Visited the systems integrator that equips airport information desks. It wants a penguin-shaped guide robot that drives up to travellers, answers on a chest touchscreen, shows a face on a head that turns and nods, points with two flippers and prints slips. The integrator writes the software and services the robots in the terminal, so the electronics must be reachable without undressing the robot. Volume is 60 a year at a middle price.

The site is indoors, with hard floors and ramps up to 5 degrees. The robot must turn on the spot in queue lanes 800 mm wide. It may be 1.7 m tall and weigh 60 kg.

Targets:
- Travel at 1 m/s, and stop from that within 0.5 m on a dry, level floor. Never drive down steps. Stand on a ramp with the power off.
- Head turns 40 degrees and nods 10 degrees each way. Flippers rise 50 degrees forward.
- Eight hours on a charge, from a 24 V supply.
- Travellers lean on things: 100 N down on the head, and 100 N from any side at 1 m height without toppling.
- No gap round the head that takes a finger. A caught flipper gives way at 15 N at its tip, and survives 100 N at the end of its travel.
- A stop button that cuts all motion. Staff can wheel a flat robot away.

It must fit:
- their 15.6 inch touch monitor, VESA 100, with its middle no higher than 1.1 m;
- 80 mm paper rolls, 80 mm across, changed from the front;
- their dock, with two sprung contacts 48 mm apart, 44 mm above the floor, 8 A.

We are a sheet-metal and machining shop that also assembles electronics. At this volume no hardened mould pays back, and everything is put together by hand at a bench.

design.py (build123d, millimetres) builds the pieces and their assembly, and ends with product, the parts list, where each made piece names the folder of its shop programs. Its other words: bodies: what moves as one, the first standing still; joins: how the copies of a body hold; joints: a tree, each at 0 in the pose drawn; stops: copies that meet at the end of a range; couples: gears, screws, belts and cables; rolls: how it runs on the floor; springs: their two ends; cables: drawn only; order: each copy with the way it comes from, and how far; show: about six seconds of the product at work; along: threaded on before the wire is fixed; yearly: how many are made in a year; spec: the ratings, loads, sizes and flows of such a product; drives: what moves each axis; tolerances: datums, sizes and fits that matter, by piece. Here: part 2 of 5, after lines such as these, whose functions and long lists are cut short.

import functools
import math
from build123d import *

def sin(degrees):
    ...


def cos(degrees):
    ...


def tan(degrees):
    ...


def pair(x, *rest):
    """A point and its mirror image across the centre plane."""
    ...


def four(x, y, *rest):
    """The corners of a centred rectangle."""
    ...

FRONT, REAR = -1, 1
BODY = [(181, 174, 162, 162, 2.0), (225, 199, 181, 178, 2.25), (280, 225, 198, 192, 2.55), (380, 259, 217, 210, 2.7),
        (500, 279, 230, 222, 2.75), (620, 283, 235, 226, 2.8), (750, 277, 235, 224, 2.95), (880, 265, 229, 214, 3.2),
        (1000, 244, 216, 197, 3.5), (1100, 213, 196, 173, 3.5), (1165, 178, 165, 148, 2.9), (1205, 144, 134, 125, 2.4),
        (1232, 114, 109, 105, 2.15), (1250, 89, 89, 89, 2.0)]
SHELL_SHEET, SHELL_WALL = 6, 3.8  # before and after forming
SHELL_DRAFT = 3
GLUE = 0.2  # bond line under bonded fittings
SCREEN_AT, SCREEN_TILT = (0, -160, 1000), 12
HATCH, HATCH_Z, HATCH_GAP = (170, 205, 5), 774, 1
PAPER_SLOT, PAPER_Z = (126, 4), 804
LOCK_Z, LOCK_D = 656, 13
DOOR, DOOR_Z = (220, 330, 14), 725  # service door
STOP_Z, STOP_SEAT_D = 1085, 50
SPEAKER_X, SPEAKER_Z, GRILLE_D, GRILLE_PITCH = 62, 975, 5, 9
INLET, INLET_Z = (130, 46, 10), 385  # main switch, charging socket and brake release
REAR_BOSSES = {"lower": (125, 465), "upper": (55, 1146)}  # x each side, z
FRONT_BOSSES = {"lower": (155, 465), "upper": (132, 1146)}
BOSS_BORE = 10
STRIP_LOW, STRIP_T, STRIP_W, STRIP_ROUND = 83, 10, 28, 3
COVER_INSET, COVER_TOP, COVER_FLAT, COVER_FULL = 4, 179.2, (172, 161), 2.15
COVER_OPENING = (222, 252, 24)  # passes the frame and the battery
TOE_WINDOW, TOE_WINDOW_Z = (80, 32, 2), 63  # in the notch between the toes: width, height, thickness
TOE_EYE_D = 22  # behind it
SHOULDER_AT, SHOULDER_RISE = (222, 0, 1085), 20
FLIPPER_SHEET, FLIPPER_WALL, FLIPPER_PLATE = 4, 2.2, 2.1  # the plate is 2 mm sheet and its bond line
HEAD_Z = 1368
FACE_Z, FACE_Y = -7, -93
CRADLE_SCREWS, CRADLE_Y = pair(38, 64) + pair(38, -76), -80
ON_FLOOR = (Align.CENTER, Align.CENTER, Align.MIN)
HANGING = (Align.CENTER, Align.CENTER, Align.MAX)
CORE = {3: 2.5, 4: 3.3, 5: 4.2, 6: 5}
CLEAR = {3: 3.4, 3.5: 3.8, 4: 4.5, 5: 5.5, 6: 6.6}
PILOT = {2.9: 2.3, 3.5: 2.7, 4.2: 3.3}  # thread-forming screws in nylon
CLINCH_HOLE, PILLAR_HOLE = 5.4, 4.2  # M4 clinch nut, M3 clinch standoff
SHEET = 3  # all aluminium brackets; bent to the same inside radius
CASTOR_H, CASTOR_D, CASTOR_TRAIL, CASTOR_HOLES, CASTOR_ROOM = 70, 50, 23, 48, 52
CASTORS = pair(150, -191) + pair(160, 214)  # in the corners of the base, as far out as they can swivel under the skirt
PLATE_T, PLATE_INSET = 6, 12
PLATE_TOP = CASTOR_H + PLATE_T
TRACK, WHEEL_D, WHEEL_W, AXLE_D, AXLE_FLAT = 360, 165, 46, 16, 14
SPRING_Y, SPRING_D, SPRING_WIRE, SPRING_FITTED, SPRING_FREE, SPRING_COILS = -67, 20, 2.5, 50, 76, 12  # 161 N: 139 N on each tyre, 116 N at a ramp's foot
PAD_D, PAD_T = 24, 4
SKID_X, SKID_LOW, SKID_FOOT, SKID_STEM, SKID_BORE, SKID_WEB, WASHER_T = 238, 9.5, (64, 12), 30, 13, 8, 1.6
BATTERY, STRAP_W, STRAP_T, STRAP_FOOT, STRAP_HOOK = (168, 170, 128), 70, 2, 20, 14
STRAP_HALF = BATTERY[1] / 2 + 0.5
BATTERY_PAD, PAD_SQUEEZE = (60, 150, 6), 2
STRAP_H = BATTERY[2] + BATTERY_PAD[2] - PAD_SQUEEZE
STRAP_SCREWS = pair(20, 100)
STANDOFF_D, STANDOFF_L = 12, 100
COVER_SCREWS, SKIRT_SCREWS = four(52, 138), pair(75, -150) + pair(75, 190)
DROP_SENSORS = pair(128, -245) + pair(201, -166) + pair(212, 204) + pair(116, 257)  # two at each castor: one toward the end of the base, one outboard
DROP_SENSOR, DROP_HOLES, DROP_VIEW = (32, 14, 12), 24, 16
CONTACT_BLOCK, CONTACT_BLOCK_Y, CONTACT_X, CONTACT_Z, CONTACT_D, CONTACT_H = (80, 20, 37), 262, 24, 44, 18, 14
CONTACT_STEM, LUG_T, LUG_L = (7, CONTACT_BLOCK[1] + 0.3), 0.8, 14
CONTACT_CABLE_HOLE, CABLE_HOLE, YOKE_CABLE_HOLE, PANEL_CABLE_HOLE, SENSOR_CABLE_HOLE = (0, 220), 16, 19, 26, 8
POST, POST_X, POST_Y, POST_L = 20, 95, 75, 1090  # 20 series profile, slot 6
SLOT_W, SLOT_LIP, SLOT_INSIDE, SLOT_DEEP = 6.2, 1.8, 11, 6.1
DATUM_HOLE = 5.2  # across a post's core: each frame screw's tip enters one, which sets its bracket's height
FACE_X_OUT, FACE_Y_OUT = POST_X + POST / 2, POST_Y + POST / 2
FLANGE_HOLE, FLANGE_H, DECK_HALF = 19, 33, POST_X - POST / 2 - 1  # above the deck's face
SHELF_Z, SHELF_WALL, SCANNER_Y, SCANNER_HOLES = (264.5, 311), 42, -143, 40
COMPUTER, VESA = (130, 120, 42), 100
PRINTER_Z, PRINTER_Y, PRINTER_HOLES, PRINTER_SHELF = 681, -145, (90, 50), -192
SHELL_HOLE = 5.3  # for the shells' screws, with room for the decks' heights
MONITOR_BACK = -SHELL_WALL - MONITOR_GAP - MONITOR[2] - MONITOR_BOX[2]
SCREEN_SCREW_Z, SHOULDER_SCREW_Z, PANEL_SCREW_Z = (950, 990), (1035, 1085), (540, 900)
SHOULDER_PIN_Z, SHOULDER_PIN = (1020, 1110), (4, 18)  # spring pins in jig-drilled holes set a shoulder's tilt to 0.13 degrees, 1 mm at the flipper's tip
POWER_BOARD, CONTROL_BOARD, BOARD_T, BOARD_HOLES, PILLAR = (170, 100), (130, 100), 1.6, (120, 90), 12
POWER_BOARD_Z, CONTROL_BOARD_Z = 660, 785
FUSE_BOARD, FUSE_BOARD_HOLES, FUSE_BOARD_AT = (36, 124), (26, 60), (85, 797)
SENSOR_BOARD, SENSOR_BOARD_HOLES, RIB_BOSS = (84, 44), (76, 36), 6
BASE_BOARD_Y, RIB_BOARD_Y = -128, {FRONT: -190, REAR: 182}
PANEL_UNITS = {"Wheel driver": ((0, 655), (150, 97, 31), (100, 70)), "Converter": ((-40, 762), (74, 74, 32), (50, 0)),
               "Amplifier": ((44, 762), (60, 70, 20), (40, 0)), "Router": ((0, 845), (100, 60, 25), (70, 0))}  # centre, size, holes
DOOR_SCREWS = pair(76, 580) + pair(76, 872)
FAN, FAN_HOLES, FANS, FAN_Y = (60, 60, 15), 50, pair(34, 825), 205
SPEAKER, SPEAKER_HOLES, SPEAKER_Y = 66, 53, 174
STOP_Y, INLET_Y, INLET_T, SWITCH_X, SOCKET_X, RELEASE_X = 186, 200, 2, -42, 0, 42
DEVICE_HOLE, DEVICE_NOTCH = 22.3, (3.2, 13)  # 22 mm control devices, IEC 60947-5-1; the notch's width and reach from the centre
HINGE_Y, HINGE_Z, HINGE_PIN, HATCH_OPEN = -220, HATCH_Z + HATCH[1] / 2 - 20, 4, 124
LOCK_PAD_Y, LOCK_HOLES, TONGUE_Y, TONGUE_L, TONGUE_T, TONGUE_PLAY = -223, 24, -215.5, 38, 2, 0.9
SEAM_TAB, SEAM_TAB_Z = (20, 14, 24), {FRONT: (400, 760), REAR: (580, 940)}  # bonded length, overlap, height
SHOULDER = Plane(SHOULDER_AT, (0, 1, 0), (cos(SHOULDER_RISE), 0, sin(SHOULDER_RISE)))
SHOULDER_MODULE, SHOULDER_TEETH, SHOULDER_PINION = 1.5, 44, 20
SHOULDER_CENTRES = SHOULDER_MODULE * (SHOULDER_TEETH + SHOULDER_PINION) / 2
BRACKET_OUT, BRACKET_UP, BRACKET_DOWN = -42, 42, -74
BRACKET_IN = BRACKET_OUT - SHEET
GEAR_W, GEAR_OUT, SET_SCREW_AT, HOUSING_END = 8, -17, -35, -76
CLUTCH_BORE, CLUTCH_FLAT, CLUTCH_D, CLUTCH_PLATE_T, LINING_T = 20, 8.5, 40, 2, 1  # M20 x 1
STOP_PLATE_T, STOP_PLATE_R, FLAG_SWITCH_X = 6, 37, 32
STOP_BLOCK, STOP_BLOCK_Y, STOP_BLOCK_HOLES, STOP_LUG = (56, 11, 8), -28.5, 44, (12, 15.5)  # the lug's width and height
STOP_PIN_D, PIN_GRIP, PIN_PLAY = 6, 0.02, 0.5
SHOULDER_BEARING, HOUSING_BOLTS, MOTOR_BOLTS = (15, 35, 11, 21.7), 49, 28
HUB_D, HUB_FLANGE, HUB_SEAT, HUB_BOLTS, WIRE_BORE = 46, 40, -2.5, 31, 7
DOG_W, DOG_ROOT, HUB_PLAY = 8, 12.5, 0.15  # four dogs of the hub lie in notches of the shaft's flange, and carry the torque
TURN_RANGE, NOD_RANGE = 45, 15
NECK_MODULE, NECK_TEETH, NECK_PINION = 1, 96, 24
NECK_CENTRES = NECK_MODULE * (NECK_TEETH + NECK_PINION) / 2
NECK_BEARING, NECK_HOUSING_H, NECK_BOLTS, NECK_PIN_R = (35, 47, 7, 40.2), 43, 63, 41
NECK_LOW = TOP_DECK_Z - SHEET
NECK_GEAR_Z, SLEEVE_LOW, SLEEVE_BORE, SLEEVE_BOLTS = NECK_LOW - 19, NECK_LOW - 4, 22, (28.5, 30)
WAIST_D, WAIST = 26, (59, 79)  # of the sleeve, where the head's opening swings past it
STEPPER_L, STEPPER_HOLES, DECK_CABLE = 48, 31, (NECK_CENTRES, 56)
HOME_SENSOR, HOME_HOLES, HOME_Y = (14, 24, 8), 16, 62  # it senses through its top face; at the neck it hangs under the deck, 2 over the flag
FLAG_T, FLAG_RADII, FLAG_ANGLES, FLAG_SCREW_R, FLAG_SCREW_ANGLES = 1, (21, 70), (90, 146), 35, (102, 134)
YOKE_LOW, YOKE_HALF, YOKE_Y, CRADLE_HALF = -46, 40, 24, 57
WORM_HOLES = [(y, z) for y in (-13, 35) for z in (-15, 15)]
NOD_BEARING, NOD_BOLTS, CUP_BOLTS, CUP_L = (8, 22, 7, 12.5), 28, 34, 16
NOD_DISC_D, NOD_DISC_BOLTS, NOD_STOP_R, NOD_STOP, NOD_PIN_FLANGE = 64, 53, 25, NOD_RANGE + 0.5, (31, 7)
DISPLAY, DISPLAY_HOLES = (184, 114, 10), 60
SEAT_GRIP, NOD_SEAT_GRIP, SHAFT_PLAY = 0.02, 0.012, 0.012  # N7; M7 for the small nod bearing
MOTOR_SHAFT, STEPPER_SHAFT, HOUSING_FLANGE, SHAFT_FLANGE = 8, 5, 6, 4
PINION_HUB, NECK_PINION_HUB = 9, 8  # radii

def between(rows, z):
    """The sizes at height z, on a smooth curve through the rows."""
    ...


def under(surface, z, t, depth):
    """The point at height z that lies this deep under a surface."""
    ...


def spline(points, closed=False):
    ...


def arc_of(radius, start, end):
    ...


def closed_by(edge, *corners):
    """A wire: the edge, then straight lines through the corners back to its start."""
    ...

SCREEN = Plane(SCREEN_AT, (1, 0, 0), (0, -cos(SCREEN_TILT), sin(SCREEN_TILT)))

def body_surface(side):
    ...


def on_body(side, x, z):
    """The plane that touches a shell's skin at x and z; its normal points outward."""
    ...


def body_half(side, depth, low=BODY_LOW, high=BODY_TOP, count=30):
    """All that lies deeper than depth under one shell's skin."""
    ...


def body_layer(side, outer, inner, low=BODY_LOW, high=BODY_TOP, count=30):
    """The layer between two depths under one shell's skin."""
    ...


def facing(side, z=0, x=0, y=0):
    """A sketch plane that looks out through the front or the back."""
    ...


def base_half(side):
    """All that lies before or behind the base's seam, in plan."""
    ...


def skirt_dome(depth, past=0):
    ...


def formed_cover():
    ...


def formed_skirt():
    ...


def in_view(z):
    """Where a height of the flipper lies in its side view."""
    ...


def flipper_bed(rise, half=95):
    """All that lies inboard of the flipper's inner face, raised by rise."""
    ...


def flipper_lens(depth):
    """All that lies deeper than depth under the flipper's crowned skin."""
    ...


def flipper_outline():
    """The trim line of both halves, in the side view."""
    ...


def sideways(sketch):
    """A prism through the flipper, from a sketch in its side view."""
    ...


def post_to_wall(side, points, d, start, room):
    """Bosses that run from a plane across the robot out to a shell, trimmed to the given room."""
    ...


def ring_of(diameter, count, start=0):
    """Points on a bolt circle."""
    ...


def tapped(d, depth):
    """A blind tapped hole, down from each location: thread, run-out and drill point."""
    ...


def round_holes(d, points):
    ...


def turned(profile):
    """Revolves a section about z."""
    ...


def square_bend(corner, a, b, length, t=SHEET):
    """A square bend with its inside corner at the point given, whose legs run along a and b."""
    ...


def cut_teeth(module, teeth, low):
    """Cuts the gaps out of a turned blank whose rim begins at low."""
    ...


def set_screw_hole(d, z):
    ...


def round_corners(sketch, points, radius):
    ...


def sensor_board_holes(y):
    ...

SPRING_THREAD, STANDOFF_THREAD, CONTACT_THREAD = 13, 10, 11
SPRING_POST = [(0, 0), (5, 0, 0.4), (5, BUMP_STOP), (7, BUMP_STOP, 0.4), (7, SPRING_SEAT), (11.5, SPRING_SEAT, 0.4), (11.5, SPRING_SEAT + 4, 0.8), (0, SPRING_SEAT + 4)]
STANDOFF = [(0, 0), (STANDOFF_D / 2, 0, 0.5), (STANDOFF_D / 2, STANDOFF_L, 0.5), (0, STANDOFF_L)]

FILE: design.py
CONTACT = [(0, -CONTACT_STEM[1]), (CONTACT_STEM[0] / 2, -CONTACT_STEM[1], 0.3), (CONTACT_STEM[0] / 2, 0), (CONTACT_D / 2, 0, 0.3), (CONTACT_D / 2, CONTACT_H, 1.5), (0, CONTACT_H)]
SKID_H = CASTOR_H - SKID_LOW
SKID = [(SKID_BORE / 2, 0, 0.5), (SKID_FOOT[0] / 2, 0, 2), (SKID_FOOT[0] / 2, SKID_FOOT[1], 1), (SKID_STEM / 2, SKID_FOOT[1], 4), (SKID_STEM / 2, SKID_H, 0.5),
        (CLEAR[6] / 2, SKID_H), (CLEAR[6] / 2, SKID_H - SKID_WEB), (SKID_BORE / 2, SKID_H - SKID_WEB)]


def make_spring_post():
    """Guides and preloads the spring; its step is the bump stop."""
    with BuildPart() as post:
        turned(SPRING_POST)
        with Locations(Rot(180, 0, 0)):
            tapped(6, SPRING_THREAD)
    return post.part


def make_wheel_spring():
    with BuildPart() as spring:
        Cylinder(SPRING_D / 2, SPRING_FITTED, align=ON_FLOOR)
        Hole(SPRING_D / 2 - SPRING_WIRE)
    return spring.part


def make_droop_pad():
    with BuildPart() as pad:
        Cylinder(PAD_D / 2, PAD_T, align=ON_FLOOR)
        Hole(5.2)
    return pad.part


def make_skid():
    """Its stem passes the skirt and is screwed to the chassis; its foot stays within the rim."""
    with BuildPart() as skid:
        turned(SKID)
    return skid.part


def make_standoff():
    with BuildPart() as standoff:
        turned(STANDOFF)
        with Locations(Rot(180, 0, 0), Pos(0, 0, STANDOFF_L)):
            tapped(4, STANDOFF_THREAD)
    return standoff.part


def make_battery_strap():
    """Hooks under the chassis in front and is screwed down behind, where a driver reaches it."""
    half, high, t = STRAP_HALF, STRAP_H, STRAP_T
    with BuildPart() as strap:
        with Locations((0, 0, high)):
            Box(STRAP_W, 2 * (half - t), t, align=ON_FLOOR)
        for s, low, foot in ((REAR, 0, STRAP_FOOT), (FRONT, -PLATE_T - t, STRAP_HOOK)):
            square_bend((0, s * half, high), (0, -s, 0), (0, 0, -1), STRAP_W, t)
            with Locations((0, s * (half + t / 2), low + 2 * t)):
                Box(STRAP_W, t, high - low - 3 * t, align=ON_FLOOR)
            square_bend((0, s * (half + t), low + t), (0, s, 0), (0, 0, 1), STRAP_W, t)
            with Locations((0, s * (half + 2 * t + foot / 2), low)):
                Box(STRAP_W, foot, t, align=ON_FLOOR)
        with Locations(*STRAP_SCREWS):
            Hole(CLEAR[5] / 2)
    return strap.part


def make_battery_pad():
    with BuildPart() as pad:
        with BuildSketch():
            RectangleRounded(*BATTERY_PAD[:2], 5)
        extrude(amount=BATTERY_PAD[2])
    return pad.part


def make_contact_block():
    """Insulates the two charging contacts; hangs under the chassis."""
    with BuildPart() as block:
        Box(*CONTACT_BLOCK, align=HANGING)
        fillet(block.edges().filter_by(Axis.Z), 3)
        with Locations(*pair(CONTACT_X / 2, 0)):
            Hole(PILOT[4.2] / 2, 12)
        with Locations(*[facing(REAR, CONTACT_Z - CASTOR_H, x, CONTACT_BLOCK[1] / 2) for x in (CONTACT_X, -CONTACT_X)]):
            Hole(CONTACT_STEM[0] / 2 + 0.25)
    return block.part


def make_charging_contact():
    """Its stem passes the block, so that the screw clamps the lug on brass."""
    with BuildPart() as contact:
        turned(CONTACT)
        with Locations(Pos(0, 0, CONTACT[0][1]) * Rot(180, 0, 0)):
            tapped(4, CONTACT_THREAD)
    return contact.part


def cover_opening():
    with BuildSketch(mode=Mode.PRIVATE) as opening:
        RectangleRounded(*COVER_OPENING)
    return opening.sketch


def cover_half(side):
    blank = formed_cover()
    with BuildPart() as cover:
        add(blank)
        extrude(base_half(side), amount=2 * COVER_TOP, mode=Mode.INTERSECT)
        extrude(cover_opening(), amount=2 * COVER_TOP, mode=Mode.SUBTRACT)
        with Locations(*COVER_SCREWS):
            Cylinder(CLEAR[4] / 2, 4 * COVER_TOP, mode=Mode.SUBTRACT)
    return cover.part


def make_base_cover():
    return cover_half(FRONT)


def make_heel_cover():
    return cover_half(REAR)


def drop_views():
    """From each castor to the drop sensors that guard it."""
    return [(min(CASTORS, key=lambda castor: math.dist(castor, sensor)), sensor) for sensor in DROP_SENSORS]


def skirt_windows():
    with BuildSketch(mode=Mode.PRIVATE) as windows:
        with Locations(*pair(TRACK / 2, 0)):
            RectangleRounded(WHEEL_W + 10, WHEEL_D - 4, 16)
        with Locations((0, CONTACT_BLOCK_Y + CONTACT_BLOCK[1] / 2 + CONTACT_H)):  # lays the contacts bare toward the dock
            RectangleRounded(CONTACT_BLOCK[0] + 8, CONTACT_BLOCK[1] + CONTACT_H + 10, 10, align=(Align.CENTER, Align.MAX))
    return windows.sketch


SKID_ROOM = SKID_STEM / 2 + 2


def skirt_openings():
    with BuildSketch(mode=Mode.PRIVATE) as openings:
        add(skirt_windows())
        with Locations(*CASTORS):
            Circle(CASTOR_ROOM)
        for castor, sensor in drop_views():  # a notch in the castor's opening, which the sensor looks down through
            SlotArc(Edge.make_line(castor, sensor), DROP_VIEW)
        with Locations(*pair(SKID_X, 0)):
            Circle(SKID_ROOM)
    return openings.sketch


def toe_eye():
    """The plane that touches the skirt in front of the toe sensor; its normal points outward."""
    at, out = min(skirt_dome(0).find_intersection_points(Axis((0, 0, TOE_WINDOW_Z), (0, -1, 0))), key=lambda hit: hit[0].Y)
    return Plane(at, (1, 0, 0), out * math.copysign(1, -out.Y))


def make_skirt():
    blank, eye = formed_skirt(), toe_eye()
    with BuildPart() as skirt:
        add(blank)
        extrude(skirt_openings(), amount=STRIP_LOW, mode=Mode.SUBTRACT)
        with Locations(*SKIRT_SCREWS):
            Cylinder(CLEAR[4] / 2, 2 * STRIP_LOW, mode=Mode.SUBTRACT)
        with Locations(eye):
            Cylinder(TOE_EYE_D / 2, 16, mode=Mode.SUBTRACT)
    return skirt.part


# ---------------------------------------------------------------- frame

def post_outline():
    """20 x 20 profile with four T-slots."""
    half, floor = POST / 2, POST / 2 - SLOT_DEEP
    rib = 1.1  # half the width of the diagonal webs, along a side
    slot = [(SLOT_W / 2, half), (SLOT_W / 2, half - SLOT_LIP), (SLOT_INSIDE / 2, half - SLOT_LIP), (SLOT_INSIDE / 2, SLOT_INSIDE / 2 + rib), (floor - rib, floor)]
    side = [(half, half - 0.8), (half - 0.8, half), *slot, *((-x, y) for x, y in slot[::-1])]
    return [(round(x * cos(a) - y * sin(a), 3), round(x * sin(a) + y * cos(a), 3)) for a in (0, 90, 180, 270) for x, y in side]


POST_THREAD = 16


def datum_holes():
    """On the post's axis, along each hole. All four posts are drilled alike."""
    ways = {(round(place.position.Z - PLATE_TOP, 1), round(abs(Plane(place).z_dir.X))) for place in SLOT_NUTS}
    return [Plane((0, 0, z), z_dir=(across, 1 - across, 0)) for z, across in sorted(ways)]


def pin_holes():
    return [Plane((0, 0, z - PLATE_TOP), z_dir=(0, 1, 0)) for z in SHOULDER_PIN_Z]


def make_post():
    with BuildPart() as post:
        with BuildSketch():
            Polygon(*post_outline(), align=None)
            Circle(CORE[5] / 2, mode=Mode.SUBTRACT)
        extrude(amount=POST_L)
        Cylinder(2.5, POST_THREAD, align=ON_FLOOR, mode=Mode.SUBTRACT)
        with Locations(*datum_holes()):
            Cylinder(DATUM_HOLE / 2, POST, mode=Mode.SUBTRACT)
        with Locations(*pin_holes()):
            Cylinder(SHOULDER_PIN[0] / 2, POST, mode=Mode.SUBTRACT)
    return post.part


def deck_flanges(way, bosses=None):
    """Front and rear flange of a deck whose inner face is z = 0. They lie on the posts, and reach out to the shells' bosses."""
    for side, table in ((FRONT, FRONT_BOSSES), (REAR, REAR_BOSSES)):
        boss_x = table[bosses][0] if bosses else 0
        square_bend((0, side * FACE_Y_OUT, 0), (0, -side, 0), (0, 0, way), 2 * DECK_HALF)
        with BuildSketch(facing(side, y=FACE_Y_OUT), mode=Mode.PRIVATE) as flange:
            with Locations((0, way * (SHEET + FLANGE_HOLE) / 2)):
                Rectangle(2 * DECK_HALF, FLANGE_HOLE - SHEET)
            with Locations((0, way * FLANGE_HOLE)):
                RectangleRounded(2 * max(FACE_X_OUT, boss_x + 12), 2 * (FLANGE_H - FLANGE_HOLE), 4)
            round_holes(CLEAR[5], pair(POST_X, way * FLANGE_HOLE))
            if bosses:
                round_holes(SHELL_HOLE if side == FRONT else CLINCH_HOLE, pair(boss_x, way * FLANGE_HOLE))
        extrude(flange.sketch, amount=SHEET)


def computer_deck(bosses):
    with BuildPart() as deck:
        with BuildSketch():
            Rectangle(2 * DECK_HALF, 2 * (FACE_Y_OUT - SHEET))
            round_holes(CLEAR[4], four(VESA / 2, VESA / 2))
            RectangleRounded(70, 70, 10, mode=Mode.SUBTRACT)
        extrude(amount=-SHEET)
        deck_flanges(1, bosses)
    return deck.part


def make_middle_deck():
    return computer_deck(None)


def make_lower_deck():
    return computer_deck("lower")


def make_top_deck():
    with BuildPart() as deck:
        with BuildSketch():
            Rectangle(2 * DECK_HALF, 2 * (FACE_Y_OUT - SHEET))
            round_holes(NECK_HOUSING[1][0] * 2 + 0.2, [(0, 0)])
            round_holes(CLEAR[4], ring_of(NECK_BOLTS, 4, 45))
            round_holes(22.2, [(NECK_CENTRES, 0)])  # NEMA 17 pilot
            round_holes(CLEAR[3], [(NECK_CENTRES + x, y) for x, y in four(STEPPER_HOLES / 2, STEPPER_HOLES / 2)])
            round_holes(CLEAR[3], pair(HOME_HOLES / 2, HOME_Y))
            round_holes(CABLE_HOLE, [DECK_CABLE])
            SlotArc(arc_of(NECK_PIN_R, 180 - TURN_RANGE - 0.5, 180 + TURN_RANGE + 0.5), STOP_PIN_D + 2 * PIN_PLAY, mode=Mode.SUBTRACT)  # its ends stop the head
        extrude(amount=SHEET)
        deck_flanges(-1, "upper")
    return deck.part


def shelf_wall(half, high):
    """The upright leg of a shelf whose top is z = 0, on the front posts."""
    y = FACE_Y_OUT + SHEET
    square_bend((0, -y, 0), (0, -1, 0), (0, 0, 1), 2 * half)
    with BuildSketch(facing(FRONT, y=FACE_Y_OUT), mode=Mode.PRIVATE) as wall:
        with Locations((0, (SHEET + high) / 2)):
            Rectangle(2 * half, high - SHEET)
        round_corners(wall, pair(half, high), 3)
        round_holes(CLEAR[5], pair(POST_X, FLANGE_HOLE))
    extrude(wall.sketch, amount=SHEET)


SHELF_CABLE = (60, -118)


def make_scanner_shelf():
    """Floor and roof of the scanner's slit, shaped to the inside of the belly."""
    edge = [under(body_surface(FRONT), SHELF_Z[0] - SHEET, angle, SHELL_WALL + 2) for angle in range(30, 151, 10)]
    half, back = round(abs(edge[0].X)), -FACE_Y_OUT - 2 * SHEET
    front = spline([(-half, edge[0].Y), *((p.X, p.Y) for p in edge[1:-1]), (half, edge[0].Y)])
    with BuildPart() as shelf:
        with BuildSketch():
            add(Face(closed_by(front, (half, back), (-half, back))))
            round_holes(CLEAR[3], [(x, SCANNER_Y + y) for x, y in four(SCANNER_HOLES / 2, SCANNER_HOLES / 2)])
            round_holes(CABLE_HOLE, [SHELF_CABLE])
        extrude(amount=SHEET, dir=(0, 0, -1))
        shelf_wall(half, SHELF_WALL)
    return shelf.part


def printer_holes():
    return [(x, PRINTER_Y + y) for x, y in four(PRINTER_HOLES[0] / 2, PRINTER_HOLES[1] / 2)]


def make_printer_shelf():
    back = -FACE_Y_OUT - 2 * SHEET
    with BuildPart() as shelf:
        with BuildSketch() as top:
            with Locations((0, (PRINTER_SHELF + back) / 2)):
                Rectangle(2 * FACE_X_OUT, back - PRINTER_SHELF)
            round_corners(top, pair(FACE_X_OUT, PRINTER_SHELF), 20)
            round_holes(CLEAR[4], printer_holes())
        extrude(amount=-SHEET)
        shelf_wall(FACE_X_OUT, FLANGE_H)
    return shelf.part


def make_screen_bracket():
    """A channel from the monitor's VESA 100 holes to the sides of the front posts; drawn in the screen's plane."""
    half, inner = VESA / 2 + 12, MONITOR_BACK - SHEET

    def local(y, z):
        p = SCREEN.to_local_coords(Vector(0, y, z))
        return p.Y, p.Z

    low, high = SCREEN_SCREW_Z[0] - 15, SCREEN_SCREW_Z[1] + 15
    tips = [(half, inner - 21), local(-FACE_Y_OUT - 8, high), local(-POST_Y + 13, high), local(-POST_Y + 13, low), (-half, inner - 21)]
    with BuildPart() as bracket:
        with BuildSketch(Plane.XY.offset(inner)):
            Rectangle(2 * (FACE_X_OUT - SHEET), 2 * half)
            round_holes(CLEAR[4], four(VESA / 2, VESA / 2))
            RectangleRounded(70, 70, 10, mode=Mode.SUBTRACT)
        extrude(amount=SHEET)
        for s in (1, -1):
            square_bend((s * FACE_X_OUT, 0, inner), (-s, 0, 0), (0, 0, -1), 2 * half)
            with BuildSketch(Plane.YZ.offset(s * FACE_X_OUT)) as cheek:
                Polygon((-half, inner - SHEET), (half, inner - SHEET), *tips, align=None)
                round_corners(cheek, tips[:4], 4)
                with Locations(*[local(-POST_Y, z) for z in SCREEN_SCREW_Z]):  # set the screen against the shell
                    SlotCenterToCenter(4, CLEAR[5], rotation=90 - SCREEN_TILT, mode=Mode.SUBTRACT)
            extrude(amount=SHEET, dir=(s, 0, 0))
    return bracket.part


def unit_holes(name):
    (x, z), _, (across, up) = PANEL_UNITS[name]
    return sorted({(x + u, z + v) for u, v in four(across / 2, up / 2)})


def board_holes(z):
    return [(x, z + y) for x, y in four(BOARD_HOLES[0] / 2, BOARD_HOLES[1] / 2)]


def fuse_board_holes(x=0, z=0):
    return [(x + u, z + v) for u, v in four(FUSE_BOARD_HOLES[0] / 2, FUSE_BOARD_HOLES[1] / 2)]


BOARD_SCREWS = board_holes(POWER_BOARD_Z) + board_holes(CONTROL_BOARD_Z) + fuse_board_holes(*FUSE_BOARD_AT)
PANEL_CABLE_HOLES = pair(30, 565) + pair(30, 897)


def make_equipment_panel():
    """Stands on the rear posts behind the service door; x and y of the sheet are the robot's x and z."""
    low, high = PANEL_SCREW_Z
    with BuildPart() as panel:
        with BuildSketch():
            with Locations((0, (low + high) / 2)):
                RectangleRounded(2 * FACE_X_OUT, high - low + 40, 5)
            round_holes(CLEAR[5], pair(POST_X, low) + pair(POST_X, high))
            round_holes(CLEAR[4], DOOR_SCREWS)
            round_holes(CLEAR[3], [p for name in PANEL_UNITS for p in unit_holes(name)])
            round_holes(PILLAR_HOLE, BOARD_SCREWS)
            round_holes(PANEL_CABLE_HOLE, PANEL_CABLE_HOLES)
        extrude(amount=SHEET)
    return panel.part


def bare_board(size, holes):
    with BuildPart() as board:
        with BuildSketch():
            Rectangle(*size)
            round_holes(3.2, holes)
        extrude(amount=BOARD_T)
    return board.part


def make_power_board():
    return bare_board(POWER_BOARD, board_holes(0))


def make_control_board():
    return bare_board(CONTROL_BOARD, board_holes(0))


def make_fuse_board():
    return bare_board(FUSE_BOARD, fuse_board_holes())


def make_sensor_board():
    return bare_board(SENSOR_BOARD, sensor_board_holes(0))


# ---------------------------------------------------------------- fittings of the body shells

def skin_patch(side, outer, inner, sketch):
    """The part of a layer under the skin that a sketch, seen from outside, covers."""
    box = sketch.bounding_box()
    layer = body_layer(side, outer, inner, box.min.Y - 3, box.max.Y + 3, max(4, round(box.size.Y / 40)))
    return [solid for face in sketch.faces() for solid in (layer & Solid.extrude(facing(side, y=95) * face, (0, side * 150, 0))).solids()]


def room_at(side, depth, z, reach):
    return body_half(side, depth, z - reach, z + reach, 4)


def patch(width, height, radius, z):
    with BuildSketch(mode=Mode.PRIVATE) as outline:
        with Locations((0, z)):
            RectangleRounded(width, height, radius)
    return outline.sketch


BONDED = SHELL_WALL + GLUE


def shell_rib(side, level):
    """A band bonded across a shell, with two bosses that reach the deck's flange. The lower ones carry a sensor board."""
    x, z = (FRONT_BOSSES if side == FRONT else REAR_BOSSES)[level]
    start, room = FACE_Y_OUT + SHEET, room_at(side, BONDED + 1.5, z, 16)
    band = skin_patch(side, BONDED, BONDED + 3, patch(2 * x + 30, 26, 5, z))
    with BuildPart() as rib:
        with BuildSketch(Plane.XY.offset(z - 1.5)):  # a web, arched between the bosses
            with Locations((0, side * (start + 84))):
                Rectangle(2 * x, 160)
            with Locations((0, side * start)):
                Ellipse(x - 9, abs(on_body(side, 0, z).origin.Y) - start - 30, mode=Mode.SUBTRACT)
            if level == "lower":
                with Locations((0, RIB_BOARD_Y[side])):
                    RectangleRounded(SENSOR_BOARD[0] + 4, SENSOR_BOARD[1] + 4, 6)
        extrude(amount=3)
        add(room, mode=Mode.INTERSECT)
        if level == "lower":
            with Locations(*[(u, v, z + 1.5) for u, v in sensor_board_holes(RIB_BOARD_Y[side])]):
                Cylinder(3.5, RIB_BOSS, align=ON_FLOOR)
                Cylinder(PILOT[2.9] / 2, 2 * RIB_BOSS, mode=Mode.SUBTRACT)
        add(band)
        add(post_to_wall(side, pair(x, z), 16, start, room_at(side, BONDED + 1, z, 16)))
        with Locations(*[facing(side, z, s * x, start) for s in (1, -1)]):
            Cylinder((PILOT[4.2] if side == FRONT else SHELL_HOLE) / 2, 16, align=ON_FLOOR, mode=Mode.SUBTRACT)
            if side == REAR:
                with Locations((0, 0, 4)):
                    Cylinder(BOSS_BORE / 2, 160, align=ON_FLOOR, mode=Mode.SUBTRACT)
    return rib.part


def make_front_lower_rib():
    return shell_rib(FRONT, "lower")


def make_front_upper_rib():
    return shell_rib(FRONT, "upper")


def make_rear_lower_rib():
    return shell_rib(REAR, "lower")


def make_rear_upper_rib():
    return shell_rib(REAR, "upper")


def seam_places(side):
    """On the skin at the seam, with x toward the shell that carries the tab."""
    places = []
    for z in SEAM_TAB_Z[side]:
        slope = between(BODY, z + 0.5)[0] - between(BODY, z - 0.5)[0]
        places += [Plane((s * between(BODY, z)[0], 0, z), (0, side, 0), (s, 0, -slope)).location for s in (1, -1)]
    return places


def make_seam_tab():
    """Bonded inside one shell, it laps under the other's edge; tabs on both keep the seam flush."""
    bonded, lap, high = SEAM_TAB
    top, fall = -BONDED - 0.05, tan(SHELL_DRAFT)
    with BuildPart() as tab:
        with BuildSketch(Plane.XZ):
            Polygon((bonded, top - bonded * fall), (0, top), (0, top - 0.3), (5 - lap, top - 0.3 - (lap - 5) * fall), (-lap, top - 2.3),
                    (-lap, top - 4.5), (bonded, top - 4.5), align=None)
        extrude(amount=high / 2, both=True)
    return tab.part


def hinge_lugs(inner, outer, depth):
    """Two lugs on the hatch's axis, each grown onto the skin in front of it."""
    room = room_at(FRONT, depth, HINGE_Z, 12)
    with BuildSketch(Plane.YZ, mode=Mode.PRIVATE) as lug:
        with Locations((HINGE_Y - 8, HINGE_Z)):
            SlotCenterToCenter(16, 10)
    return [solid for x in (inner, -outer) for solid in (Solid.extrude(Pos(x, 0, 0) * lug.sketch.face(), (outer - inner, 0, 0)) & room).solids()]


HINGE = Plane.YZ.shift_origin((0, HINGE_Y, HINGE_Z))


def make_hatch():
    leaf, lugs = skin_patch(FRONT, 0, SHELL_WALL, patch(*HATCH, HATCH_Z)), hinge_lugs(HATCH[0] / 2 - 13, HATCH[0] / 2 - 1, 1.5)
    top = LOCK_Z + TONGUE_L + 2
    with BuildPart() as hatch:
        add(leaf)
        add(lugs)
        with BuildSketch(Plane.YZ):
            lip = TONGUE_Y + TONGUE_T + TONGUE_PLAY
            Polygon((lip - 21, top), (lip, top), (lip, top - 13), (lip + 3, top - 13), (lip + 3, top + 5), (lip - 21, top + 9), align=None)
        extrude(amount=10, both=True)
        with BuildSketch(facing(FRONT, PAPER_Z, y=-HINGE_Y)):
            SlotOverall(*PAPER_SLOT)
        extrude(amount=30, mode=Mode.SUBTRACT)
        with Locations(HINGE):
            Cylinder(HINGE_PIN / 2 + 0.15, 2 * HATCH[0], mode=Mode.SUBTRACT)
    return hatch.part


def make_hatch_frame():
    """Bonded round the opening from inside: the hatch's rebate, its hinge lugs and the lock's seat."""
    half, low, high = HATCH[0] / 2 + 14, LOCK_Z - 16, HINGE_Z + 9
    with BuildSketch() as outline:
        with Locations((0, (low + high) / 2)):
            RectangleRounded(2 * half, high - low, 5)
        with Locations((0, HATCH_Z + 4)):
            RectangleRounded(HATCH[0] - 8, HATCH[1], 4, mode=Mode.SUBTRACT)
        with Locations((0, HINGE_Z)):
            Rectangle(HATCH[0] + 3, 70, mode=Mode.SUBTRACT)
    band, lugs = skin_patch(FRONT, BONDED, BONDED + 5, outline.sketch), hinge_lugs(HATCH[0] / 2 + 2, half - 0.5, BONDED + 0.6)
    with BuildPart() as frame:
        add(band)
        add(lugs)
        with BuildSketch(facing(FRONT, LOCK_Z, y=-LOCK_PAD_Y)):
            RectangleRounded(LOCK_HOLES + 14, 20, 4)
        extrude(amount=7)
        with Locations(facing(FRONT, LOCK_Z, y=-LOCK_PAD_Y)):
            Cylinder(LOCK_D / 2 + 0.2, 40, mode=Mode.SUBTRACT)
            with Locations(*pair(LOCK_HOLES / 2, 0)):
                Cylinder(PILOT[2.9] / 2, 12, align=ON_FLOOR, mode=Mode.SUBTRACT)
        with Locations(HINGE):
            Cylinder(HINGE_PIN / 2 + 0.05, 2 * HATCH[0], mode=Mode.SUBTRACT)
    return frame.part


def fan_screws():
    return [(x + s * FAN_HOLES / 2, z + s * FAN_HOLES / 2) for x, z in FANS for s in (1, -1)]


DOOR_BOSS_Y = FACE_Y_OUT + SHEET + STANDOFF_L


def make_service_door():
    leaf, room = skin_patch(REAR, 0, 3, patch(*DOOR, DOOR_Z)), body_half(REAR, 1.5, DOOR_Z - DOOR[1] / 2, DOOR_Z + DOOR[1] / 2, 8)
    with BuildPart() as door:
        with BuildSketch(facing(REAR, y=FAN_Y)):  # ducts for the fans
            with Locations(*FANS):
                RectangleRounded(FAN[0] + 2, FAN[1] + 2, 5)
                Circle(FAN[0] / 2 - 1.5, mode=Mode.SUBTRACT)
        extrude(amount=30)
        add(room, mode=Mode.INTERSECT)
        add(post_to_wall(REAR, DOOR_SCREWS, 14, DOOR_BOSS_Y, room))
        add(leaf)
        with BuildSketch(facing(REAR, y=FAN_Y + 1)):  # air goes in low and out through the fans
            for row in range(-3, 4):
                with Locations(*[(x, z + 7 * row) for x, z in FANS]):
                    SlotOverall(round(2 * math.sqrt(26 ** 2 - (7 * row) ** 2)), 4)
            with Locations((0, DOOR_Z - 105)):
                with GridLocations(68, 8, 2, 7):
                    SlotOverall(56, 4)
        extrude(amount=30, mode=Mode.SUBTRACT)
        with Locations(*[facing(REAR, z, x, DOOR_BOSS_Y + 4) for x, z in DOOR_SCREWS]):
            Cylinder(4.5, 60, align=ON_FLOOR, mode=Mode.SUBTRACT)
            Cylinder(CLEAR[4] / 2, 10, mode=Mode.SUBTRACT)
        with Locations(*[facing(REAR, z, x, FAN_Y) for x, z in fan_screws()]):
            Cylinder(PILOT[3.5] / 2, 8, align=ON_FLOOR, mode=Mode.SUBTRACT)
    return door.part


def speaker_screws():
    return [(x + u, z + v) for x, z in pair(SPEAKER_X, SPEAKER_Z) for u, v in four(SPEAKER_HOLES / 2, SPEAKER_HOLES / 2)]


def make_speaker_mount():
    room = room_at(REAR, BONDED, SPEAKER_Z, 45)
    with BuildPart() as mount:
        with BuildSketch(facing(REAR, SPEAKER_Z, y=SPEAKER_Y)):
            with Locations(*pair(SPEAKER_X, 0)):
                Circle(SPEAKER / 2)
        extrude(amount=50)
        add(room, mode=Mode.INTERSECT)
        with BuildSketch(facing(REAR, SPEAKER_Z, y=SPEAKER_Y)):
            Rectangle(2 * SPEAKER_X, 20)
            with Locations(*pair(SPEAKER_X, 0)):
                RectangleRounded(SPEAKER + 2, SPEAKER + 2, 6)
        extrude(amount=8)
        with Locations(*[facing(REAR, z, x, SPEAKER_Y) for x, z in pair(SPEAKER_X, SPEAKER_Z)]):
            Hole(SPEAKER / 2 - 5)
        with Locations(*[facing(REAR, z, x, SPEAKER_Y) for x, z in speaker_screws()]):
            Cylinder(PILOT[3.5] / 2, 8, align=ON_FLOOR, mode=Mode.SUBTRACT)
    return mount.part


def make_stop_seat():
    flange = skin_patch(REAR, BONDED, BONDED + 3, patch(STOP_SEAT_D + 18, STOP_SEAT_D + 18, 20, STOP_Z))
    with BuildPart() as seat:
        add(flange)
        with Locations(facing(REAR, STOP_Z, y=STOP_Y)):
            Cylinder(STOP_SEAT_D / 2, 26, align=HANGING)
            Hole(DEVICE_HOLE / 2)
            with Locations((0, 0, -3)):
                Cylinder(STOP_SEAT_D / 2 - 3, 30, align=HANGING, mode=Mode.SUBTRACT)
    return seat.part

def make_inlet_panel():
    flange, room = skin_patch(REAR, BONDED, BONDED + 3, patch(INLET[0] + 18, INLET[1] + 18, 14, INLET_Z)), room_at(REAR, 0, INLET_Z, 30)
    with BuildPart() as panel:
        with BuildSketch(facing(REAR, INLET_Z, y=INLET_Y - INLET_T)):
            RectangleRounded(*INLET)
        extrude(amount=30)
        add(room, mode=Mode.INTERSECT)
        add(flange)
        with BuildSketch(facing(REAR, INLET_Z, y=INLET_Y)):
            RectangleRounded(INLET[0] - 5, INLET[1] - 5, INLET[2] - 2.5)
        extrude(amount=30, mode=Mode.SUBTRACT)
        for x, d in ((SWITCH_X, 23.2), (SOCKET_X, 16.3), (RELEASE_X, DEVICE_HOLE)):  # round rocker switch, GX16 socket, key switch
            with Locations(facing(REAR, INLET_Z, x, INLET_Y)):
                Hole(d / 2)
        with BuildSketch(facing(REAR, INLET_Z, RELEASE_X, INLET_Y)):
            Rectangle(*DEVICE_NOTCH, align=(Align.CENTER, Align.MIN))
        extrude(amount=-INLET_T, mode=Mode.SUBTRACT)
    return panel.part


# ---------------------------------------------------------------- shoulder drive, in the shoulder's plane

def housing_bolts():
    return ring_of(HOUSING_BOLTS, 3, 90)


def shoulder_motor_bolts():
    return [(x, y - SHOULDER_CENTRES) for x, y in ring_of(MOTOR_BOLTS, 4, 45)]


def flag_switch_holes():
    """A pair for each side of the robot, under the stop plate's edge when the flipper hangs."""
    return [(x, STOP_LUG[0] / 2 + y) for x, y in four(FLAG_SWITCH_X, HOME_HOLES / 2)]


def stop_block_bolts():
    return pair(STOP_BLOCK_HOLES / 2, STOP_BLOCK_Y)


def on_cheek(x, z):
    """Where a point of the robot's front view lies on a cheek of the shoulder's bracket."""
    p = SHOULDER.to_local_coords(Vector(x, 0, z))
    return p.Y, p.Z


def make_shoulder_bracket():
    root = BRACKET_IN - SHEET
    tips = [(BRACKET_UP, root - 16), on_cheek(POST_X - 12, SHOULDER_PIN_Z[1] + 12), on_cheek(POST_X - 12, SHOULDER_PIN_Z[0] - 6), (BRACKET_DOWN, root - 16)]
    with BuildPart() as bracket:
        with BuildSketch(Plane.XY.offset(BRACKET_IN)):
            with Locations((0, (BRACKET_UP + BRACKET_DOWN) / 2)):
                Rectangle(2 * (FACE_Y_OUT - SHEET), BRACKET_UP - BRACKET_DOWN)
            round_holes(2 * SHOULDER_HOUSING[-2][0] + 0.2, [(0, 0)])
            round_holes(22.2, [(0, -SHOULDER_CENTRES)])  # the gear motor's pilot
            round_holes(CLEAR[4], housing_bolts() + stop_block_bolts())
            round_holes(CLEAR[3], shoulder_motor_bolts() + flag_switch_holes())
        extrude(amount=SHEET)
        for s in (1, -1):
            square_bend((s * FACE_Y_OUT, (BRACKET_UP + BRACKET_DOWN) / 2, BRACKET_IN), (-s, 0, 0), (0, 0, -1), BRACKET_UP - BRACKET_DOWN)
            with BuildSketch(Plane.YZ.offset(s * FACE_Y_OUT)) as cheek:
                Polygon((BRACKET_DOWN, root), (BRACKET_UP, root), *tips, align=None)
                round_corners(cheek, tips[1:3], 5)
                round_holes(CLEAR[5], [on_cheek(POST_X, z) for z in SHOULDER_SCREW_Z])
                round_holes(SHOULDER_PIN[0], [on_cheek(POST_X, z) for z in SHOULDER_PIN_Z])
                round_holes(44, [(-8, root - 40)])
            extrude(amount=SHEET, dir=(s, 0, 0))
    return bracket.part


SEAT_R, SEAT_L, SHAFT_R = (SHOULDER_BEARING[1] - SEAT_GRIP) / 2, SHOULDER_BEARING[2], (SHOULDER_BEARING[0] - SHAFT_PLAY) / 2
GEAR_IN = GEAR_OUT - GEAR_W
# Slip clutch: nut, disc spring, keyed stop plate, lining, gear, lining, keyed plate, shoulder. At 480 N the two linings slip at 4.5 N m.
# A flipper that is tugged or caught slips at 9 N until it points along the pull: its stops lie 90 degrees before and behind hanging.
# Even there, 100 N across the tip puts only 30 MPa on the stop block. The home flag turns with the shaft, so the flipper is driven home again.
LININGS, CLUTCH_PLATES = (GEAR_OUT, GEAR_IN - LINING_T), (GEAR_OUT + LINING_T, GEAR_IN - LINING_T - STOP_PLATE_T)
CLUTCH_R, CLUTCH_OUT, CLUTCH_THREAD = (CLUTCH_BORE - 0.04) / 2, CLUTCH_PLATES[0] + CLUTCH_PLATE_T, (BRACKET_OUT + 1, CLUTCH_PLATES[1])
SHOULDER_HOUSING = [(SEAT_R, BRACKET_OUT - SEAT_L), (SEAT_R - 2.2, BRACKET_OUT - SEAT_L), (SEAT_R - 2.2, HOUSING_END + SEAT_L), (SEAT_R, HOUSING_END + SEAT_L),
                    (SEAT_R, HOUSING_END, 0.4), (20.5, HOUSING_END, 0.5), (20.5, BRACKET_IN - HOUSING_FLANGE), (28.5, BRACKET_IN - HOUSING_FLANGE, 0.5),
                    (28.5, BRACKET_IN, 0.5), (19.5, BRACKET_IN), (19.5, BRACKET_OUT, 0.4), (SEAT_R, BRACKET_OUT, 0.4)]
CIRCLIP_GROOVE = (14.3, 1.1, HOUSING_END - 0.05)  # DIN 471 15 x 1: diameter, width, outer flank
SHOULDER_SHAFT = [(WIRE_BORE / 2, HOUSING_END - 4), (SHAFT_R, HOUSING_END - 4, 0.5), (SHAFT_R, BRACKET_OUT), (CLUTCH_FLAT, BRACKET_OUT),
                  (CLUTCH_FLAT, CLUTCH_THREAD[0]), (CLUTCH_R, CLUTCH_THREAD[0], 0.6), (CLUTCH_R, CLUTCH_OUT), (12, CLUTCH_OUT, 0.3), (12, HUB_SEAT - SHAFT_FLANGE),
                  (HUB_FLANGE / 2, HUB_SEAT - SHAFT_FLANGE, 0.4), (HUB_FLANGE / 2, HUB_SEAT, 0.5), (WIRE_BORE / 2, HUB_SEAT)]
GEAR_TIP, PINION_TIP = (SHOULDER_MODULE * (teeth + 2) / 2 for teeth in (SHOULDER_TEETH, SHOULDER_PINION))
SHOULDER_GEAR = [(CLUTCH_BORE / 2, GEAR_IN, 0.4), (GEAR_TIP, GEAR_IN), (GEAR_TIP, GEAR_OUT), (CLUTCH_BORE / 2, GEAR_OUT, 0.4)]
SHOULDER_PINION_BLANK = [(MOTOR_SHAFT / 2, BRACKET_OUT + 1, 0.3), (PINION_HUB, BRACKET_OUT + 1, 0.4), (PINION_HUB, GEAR_IN), (PINION_TIP, GEAR_IN),
                         (PINION_TIP, GEAR_OUT), (MOTOR_SHAFT / 2, GEAR_OUT, 0.3)]


def clutch_flats(start, end):
    """Two flats on a clutch's journal, which key its plates."""
    with Locations(*pair(CLUTCH_FLAT + 2, 0, (start + end) / 2)):
        Box(4, CLUTCH_BORE, abs(end - start), mode=Mode.SUBTRACT)


def keyed_bore():
    with BuildSketch(mode=Mode.PRIVATE) as bore:
        Circle(CLUTCH_BORE / 2 + 0.15)
        Rectangle(2 * CLUTCH_FLAT + 0.3, 2 * CLUTCH_BORE, mode=Mode.INTERSECT)
    return bore.sketch


def dog_notches(play=0):
    """The notches in the shaft's flange; less their play, the dogs of the flipper's hub."""
    with BuildSketch(mode=Mode.PRIVATE) as notches:
        with PolarLocations(DOG_ROOT + DOG_W, 4):
            RectangleRounded(2 * (DOG_W - play), DOG_W - 2 * play, 3 - play)
    return notches.sketch


def make_shoulder_housing():
    with BuildPart() as housing:
        turned(SHOULDER_HOUSING)
        with Locations(*housing_bolts()):
            Cylinder(2, 200, mode=Mode.SUBTRACT)
    return housing.part


def make_shoulder_shaft():
    groove_d, groove_w, flank = CIRCLIP_GROOVE
    with BuildPart() as shaft:
        turned(SHOULDER_SHAFT)
        with BuildSketch(Plane.XY.offset(flank)):
            Circle(SHAFT_R + 1)
            Circle(groove_d / 2, mode=Mode.SUBTRACT)
        extrude(amount=-groove_w, mode=Mode.SUBTRACT)
        clutch_flats(CLUTCH_THREAD[0], CLUTCH_OUT)
        with BuildSketch(Plane.XY.offset(HUB_SEAT)):
            add(dog_notches())
        extrude(amount=-SHAFT_FLANGE, mode=Mode.SUBTRACT)
        with Locations(*[(x, y, HUB_SEAT) for x, y in ring_of(HUB_BOLTS, 4, 45)]):
            Hole(CLEAR[3.5] / 2, 5)
    return shaft.part


def make_shoulder_gear():
    with BuildPart() as gear:
        turned(SHOULDER_GEAR)
        cut_teeth(SHOULDER_MODULE, SHOULDER_TEETH, GEAR_IN)
    return gear.part


def make_clutch_plate():
    with BuildPart() as plate:
        with BuildSketch():
            Circle(CLUTCH_D / 2)
            add(keyed_bore(), mode=Mode.SUBTRACT)
        extrude(amount=CLUTCH_PLATE_T)
    return plate.part


def make_stop_plate():
    """The clutch's inner plate. The two edges of its half moon land flat on the stop block's lug, and one is the home flag."""
    edge = STOP_LUG[0] / 2
    with BuildPart() as plate:
        with BuildSketch() as outline:
            Circle(STOP_PLATE_R)
            with Locations((0, edge)):
                Rectangle(2 * STOP_PLATE_R, STOP_PLATE_R, align=(Align.CENTER, Align.MIN), mode=Mode.INTERSECT)
            Circle(CLUTCH_D / 2)
            fillet([v for v in outline.vertices() if abs(v.Y - edge) < 0.01], 2)
            add(keyed_bore(), mode=Mode.SUBTRACT)
        extrude(amount=STOP_PLATE_T)
    return plate.part


def make_stop_block():
    with BuildPart() as block:
        Box(*STOP_BLOCK, align=ON_FLOOR)
        Box(STOP_LUG[0], STOP_BLOCK[1], STOP_LUG[1], align=ON_FLOOR)
        with Locations(*pair(STOP_BLOCK_HOLES / 2, 0)):
            Hole(2)
    return block.part


def make_shoulder_pinion():
    with BuildPart() as pinion:
        turned(SHOULDER_PINION_BLANK)
        cut_teeth(SHOULDER_MODULE, SHOULDER_PINION, GEAR_IN)
        set_screw_hole(4, SET_SCREW_AT)
    return pinion.part


def hub_opening():
    with BuildSketch(mode=Mode.PRIVATE) as opening:
        with Locations((0, in_view(SHOULDER_AT[2] + 0.5))):
            Circle(HUB_D / 2 + 1)
    return opening.sketch


def make_flipper_plate():
    with BuildPart() as plate:
        add(flipper_bed(FLIPPER_PLATE - 0.1, 90))
        add(flipper_bed(0), mode=Mode.SUBTRACT)
        add(sideways(flipper_outline()), mode=Mode.INTERSECT)
        add(sideways(hub_opening()), mode=Mode.SUBTRACT)
    return plate.part


SPINE = (56, 230, 1118)  # width, length, upper end


def make_flipper_hub():
    """A spine that is bonded to plate and cover alike, and the boss that the shaft's flange is keyed in and screwed to."""
    width, length, top = SPINE
    layer = flipper_lens(FLIPPER_WALL + GLUE) - flipper_bed(FLIPPER_PLATE)
    outline = sideways(patch(width, length, width / 2 - 1, in_view(top) - length / 2))
    channel = sideways(patch(WIRE_BORE + 2, length, 2, in_view(SHOULDER_AT[2]) - length / 2)) - flipper_bed(FLIPPER_PLATE + 2.5, 90)
    with BuildPart() as hub:
        add(layer)
        add(outline, mode=Mode.INTERSECT)
        add(channel, mode=Mode.SUBTRACT)  # for the light's wire
        with Locations(SHOULDER.offset(HUB_SEAT)):
            with Locations((0, 0, -SHAFT_FLANGE)):
                Cylinder(HUB_D / 2, SHAFT_FLANGE + 6.5, align=ON_FLOOR)
            with Locations(*ring_of(HUB_BOLTS, 4, 45)):
                Cylinder(PILOT[3.5] / 2, 40, mode=Mode.SUBTRACT)
            Cylinder(WIRE_BORE / 2, 40, mode=Mode.SUBTRACT)
            with Locations((0, 0, 3)):  # the light's wire turns down here
                Box(WIRE_BORE - 1, HUB_D / 2 - 4, 12, align=(Align.CENTER, Align.MAX, Align.MIN), mode=Mode.SUBTRACT)
        with BuildSketch(SHOULDER.offset(HUB_SEAT)):
            Circle(HUB_FLANGE / 2 + HUB_PLAY)
            add(dog_notches(HUB_PLAY), mode=Mode.SUBTRACT)
        extrude(amount=-SHAFT_FLANGE, mode=Mode.SUBTRACT)
    return hub.part


# ---------------------------------------------------------------- neck and the inside of the head

NECK_R, NECK_SEAT_R, NECK_SEAT_L = (NECK_BEARING[0] - SHAFT_PLAY) / 2, (NECK_BEARING[1] - SEAT_GRIP) / 2, NECK_BEARING[2]
NECK_HOUSING = [(NECK_SEAT_R, 0, 0.4), (26, 0, 0.4), (26, SHEET), (36, SHEET, 0.5), (36, SHEET + HOUSING_FLANGE, 0.5), (27, SHEET + HOUSING_FLANGE),
                (27, NECK_HOUSING_H, 0.5), (NECK_SEAT_R, NECK_HOUSING_H, 0.4), (NECK_SEAT_R, NECK_HOUSING_H - NECK_SEAT_L), (NECK_SEAT_R - 1.5, NECK_HOUSING_H - NECK_SEAT_L),
                (NECK_SEAT_R - 1.5, NECK_SEAT_L), (NECK_SEAT_R, NECK_SEAT_L)]
SLEEVE_L, SLEEVE_STEP = HEAD_Z + YOKE_LOW - SLEEVE_LOW, NECK_LOW + NECK_HOUSING_H - SLEEVE_LOW
NECK_SLEEVE = [(SLEEVE_BORE / 2, 0), (NECK_R, 0, 0.5), (NECK_R, SLEEVE_STEP), (19, SLEEVE_STEP, 0.3), (19, SLEEVE_L, 0.5), (SLEEVE_BORE / 2, SLEEVE_L)]
NECK_TIP, NECK_PINION_TIP = (NECK_MODULE * (teeth + 2) / 2 for teeth in (NECK_TEETH, NECK_PINION))
NECK_HUB, NECK_FLOOR = NECK_LOW - 0.2 - NECK_GEAR_Z, SLEEVE_LOW - NECK_GEAR_Z
NECK_GEAR = [(SLEEVE_BORE / 2 - 0.5, 0, 0.5), (NECK_TIP, 0), (NECK_TIP, GEAR_W), (20, GEAR_W), (20, NECK_HUB, 0.3), (NECK_R + 0.04, NECK_HUB, 0.4),
             (NECK_R + 0.04, NECK_FLOOR), (SLEEVE_BORE / 2 - 0.5, NECK_FLOOR)]
NECK_PINION_BLANK = [(STEPPER_SHAFT / 2, 0, 0.3), (NECK_PINION_TIP, 0), (NECK_PINION_TIP, GEAR_W), (NECK_PINION_HUB, GEAR_W),
                     (NECK_PINION_HUB, 2 * GEAR_W, 0.4), (STEPPER_SHAFT / 2, 2 * GEAR_W, 0.3)]
NECK_SET_SCREW, SLEEVE_THREADS = GEAR_W + 3.5, (7, 9)
NOD_PILOT = 9
NOD_SET_SCREW = -11  # hub, disc and pin are drawn from the outside of the cradle's cheek
# The head hangs on a disc in the same slip clutch as a flipper's, at 375 N. It gives under a hand, down to the stop pin, and spares the worm.
NOD_LININGS, NOD_PLATES = (-LINING_T, SHEET), (-LINING_T - CLUTCH_PLATE_T, SHEET + LINING_T)
NOD_THREAD = (NOD_PLATES[1] + CLUTCH_PLATE_T, 15)
NOD_HUB = [(MOTOR_SHAFT / 2, -15.5, 0.3), (NOD_PILOT, -15.5, 0.5), (NOD_PILOT, -6), (12, -6, 0.3), (12, NOD_PLATES[0], 0.3), (CLUTCH_R, NOD_PLATES[0]),
           (CLUTCH_R, NOD_THREAD[1], 0.6), (MOTOR_SHAFT / 2, NOD_THREAD[1], 0.3)]
PIN_STEP, PIN_END = YOKE_HALF - CRADLE_HALF + 0.1, -34
PIN_R, CUP_SEAT_R = (NOD_BEARING[0] - SHAFT_PLAY) / 2, (NOD_BEARING[1] - NOD_SEAT_GRIP) / 2
NOD_PIN = [(0, PIN_END), (PIN_R, PIN_END, 0.3), (PIN_R, PIN_STEP), (6, PIN_STEP), (6, -5), (NOD_PILOT, -5, 0.5), (NOD_PILOT, 0),
           (NOD_PIN_FLANGE[0], 0, 0.3), (*NOD_PIN_FLANGE, 0.5), (0, NOD_PIN_FLANGE[1])]
MAGNET = (5, 2)
NOD_CUP = [(9, -CUP_L, 0.3), (20, -CUP_L, 0.5), (20, 0, 0.4), (13, 0), (13, SHEET, 0.3), (CUP_SEAT_R, SHEET, 0.4),
           (CUP_SEAT_R, SHEET - NOD_BEARING[2]), (9, SHEET - NOD_BEARING[2])]
CUP_HOLES, CUP_THREAD = ring_of(CUP_BOLTS, 4, 45), 7


def make_neck_housing():
    with BuildPart() as housing:
        turned(NECK_HOUSING)
        with Locations(*ring_of(NECK_BOLTS, 4, 45)):
            Hole(2)
    return housing.part


def make_neck_sleeve():
    with BuildPart() as sleeve:
        turned(NECK_SLEEVE)
        with BuildSketch(Plane.XY.offset(WAIST[0])):
            Circle(WAIST_D)
            Circle(WAIST_D / 2, mode=Mode.SUBTRACT)
        extrude(amount=WAIST[1] - WAIST[0], mode=Mode.SUBTRACT)
        with Locations(*[Pos(x, y) * Rot(180, 0, 0) for x, y in ring_of(SLEEVE_BOLTS[0], 4, 45)]):
            tapped(3, SLEEVE_THREADS[0])
        with Locations(*[(x, y, SLEEVE_L) for x, y in ring_of(SLEEVE_BOLTS[1], 4, 45)]):
            tapped(4, SLEEVE_THREADS[1])
    return sleeve.part


def flag_screws():
    return [(FLAG_SCREW_R * cos(a), FLAG_SCREW_R * sin(a)) for a in FLAG_SCREW_ANGLES]


def make_home_flag():
    """A steel sector on the neck gear. It covers the switch while the head looks right, so its edge marks straight ahead and tells the way there."""
    with BuildPart() as flag:
        with BuildSketch() as sector:
            add(Face(closed_by(arc_of(FLAG_RADII[1], *FLAG_ANGLES), (0, 0))))
            Circle(FLAG_RADII[0], mode=Mode.SUBTRACT)
            fillet(sector.vertices(), 1.5)
            round_holes(CLEAR[3], flag_screws())
        extrude(amount=FLAG_T)
    return flag.part


def make_neck_gear():
    with BuildPart() as gear:
        turned(NECK_GEAR)
        cut_teeth(NECK_MODULE, NECK_TEETH, 0)
        with Locations(*ring_of(SLEEVE_BOLTS[0], 4, 45)):
            Hole(CLEAR[3] / 2)
        with Locations((-NECK_PIN_R, 0)):
            Hole((STOP_PIN_D - PIN_GRIP) / 2)
        with Locations(*flag_screws()):
            Hole(1.5)
    return gear.part


def make_neck_pinion():
    with BuildPart() as pinion:
        turned(NECK_PINION_BLANK)
        cut_teeth(NECK_MODULE, NECK_PINION, 0)
        set_screw_hole(3, NECK_SET_SCREW)
    return pinion.part


def make_neck_yoke():
    """Carries the nod motor in one cheek and the nod bearing in the other, whose slot stops the head."""
    floor, nose, tip, swing = YOKE_LOW + SHEET, -36, 35, NOD_STOP - math.degrees(PIN_PLAY / NOD_STOP_R)
    root = floor + SHEET
    cheeks = {1: [(YOKE_Y, root + 3), (44, -24), (44, 24), (-YOKE_Y, 24)], -1: [(YOKE_Y, tip), (nose, tip), (nose, -tip), (-YOKE_Y, -tip)]}
    with BuildPart() as yoke:
        with BuildSketch(Plane.XY.offset(YOKE_LOW)):
            Rectangle(2 * (YOKE_HALF - SHEET), 2 * YOKE_Y)
            round_holes(YOKE_CABLE_HOLE, [(0, 0)])
            round_holes(CLEAR[4], ring_of(SLEEVE_BOLTS[1], 4, 45))
        extrude(amount=SHEET)
        for s, tips in cheeks.items():
            square_bend((s * YOKE_HALF, 0, floor), (-s, 0, 0), (0, 0, 1), 2 * YOKE_Y)
            with BuildSketch(Plane.YZ.offset(s * YOKE_HALF)) as cheek:
                Polygon((-YOKE_Y, root), (YOKE_Y, root), *tips, align=None)
                round_corners(cheek, tips[1:] if s > 0 else tips[:3], 2)
                round_holes(14 if s > 0 else 2 * NOD_CUP[3][0] + 0.2, [(0, 0)])
                round_holes(CLEAR[4] if s > 0 else CLEAR[3], WORM_HOLES if s > 0 else CUP_HOLES[::2])
                if s < 0:
                    SlotArc(arc_of(NOD_STOP_R, 180 - swing, 180 + swing), STOP_PIN_D + 2 * PIN_PLAY, mode=Mode.SUBTRACT)
            extrude(amount=SHEET, dir=(s, 0, 0))
    return yoke.part


def display_holes():
    return [(x, FACE_Z + z) for x, z in four(DISPLAY_HOLES / 2, DISPLAY_HOLES / 2)]


def cheek_bolts(s):
    return ring_of(NOD_DISC_BOLTS if s > 0 else NOD_BOLTS, 4, 45)


def make_head_cradle():
    inner, (_, top), (_, low) = CRADLE_Y + SHEET, CRADLE_SCREWS[0], CRADLE_SCREWS[-1]
    with BuildPart() as cradle:
        with BuildSketch(facing(FRONT, y=-inner)):
            with Locations((0, (top + low) / 2)):
                RectangleRounded(2 * (CRADLE_HALF - 2 * SHEET - 2), top - low + 16, 6)
            Rectangle(2 * (CRADLE_HALF - SHEET), 2 * YOKE_Y)
            round_holes(4, CRADLE_SCREWS)
            round_holes(CLEAR[3], display_holes())
            round_holes(30, [(0, FACE_Z)])
        extrude(amount=SHEET)
        for s in (1, -1):
            square_bend((s * CRADLE_HALF, inner, 0), (-s, 0, 0), (0, 1, 0), 2 * YOKE_Y)
            with BuildSketch(Plane.YZ.offset(s * CRADLE_HALF)):
                Circle(NOD_DISC_D / 2 if s > 0 else YOKE_Y)
                Rectangle(-inner - SHEET, 2 * YOKE_Y, align=(Align.MAX, Align.CENTER))
                round_holes(CLUTCH_D + 2 if s > 0 else 2 * NOD_PILOT + 0.2, [(0, 0)])
                round_holes(3, cheek_bolts(s))
                if s < 0:
                    round_holes(STOP_PIN_D + 0.5, [(-NOD_STOP_R, 0)])
            extrude(amount=SHEET, dir=(s, 0, 0))
    return cradle.part


def make_nod_hub():
    with BuildPart() as hub:
        turned(NOD_HUB)
        clutch_flats(NOD_PLATES[0], NOD_THREAD[1])
        set_screw_hole(5, NOD_SET_SCREW)
    return hub.part


def make_nod_disc():
    """Screwed to the cradle, and clamped between the linings of the nod's clutch."""
    with BuildPart() as disc:
        with BuildSketch():
            Circle(NOD_DISC_D / 2)
            round_holes(CLUTCH_BORE + 0.2, [(0, 0)])
            round_holes(CLEAR[3], cheek_bolts(1))
        extrude(amount=SHEET)
    return disc.part


def make_nod_pin():
    with BuildPart() as pin:
        turned(NOD_PIN)
        with Locations((0, 0, PIN_END)):
            Cylinder(MAGNET[0] / 2 + 0.05, MAGNET[1], align=ON_FLOOR, mode=Mode.SUBTRACT)
        with Locations(*cheek_bolts(-1)):
            Hole(CLEAR[3] / 2)
        with Locations((0, -NOD_STOP_R)):
            Hole((STOP_PIN_D - PIN_GRIP) / 2)
    return pin.part
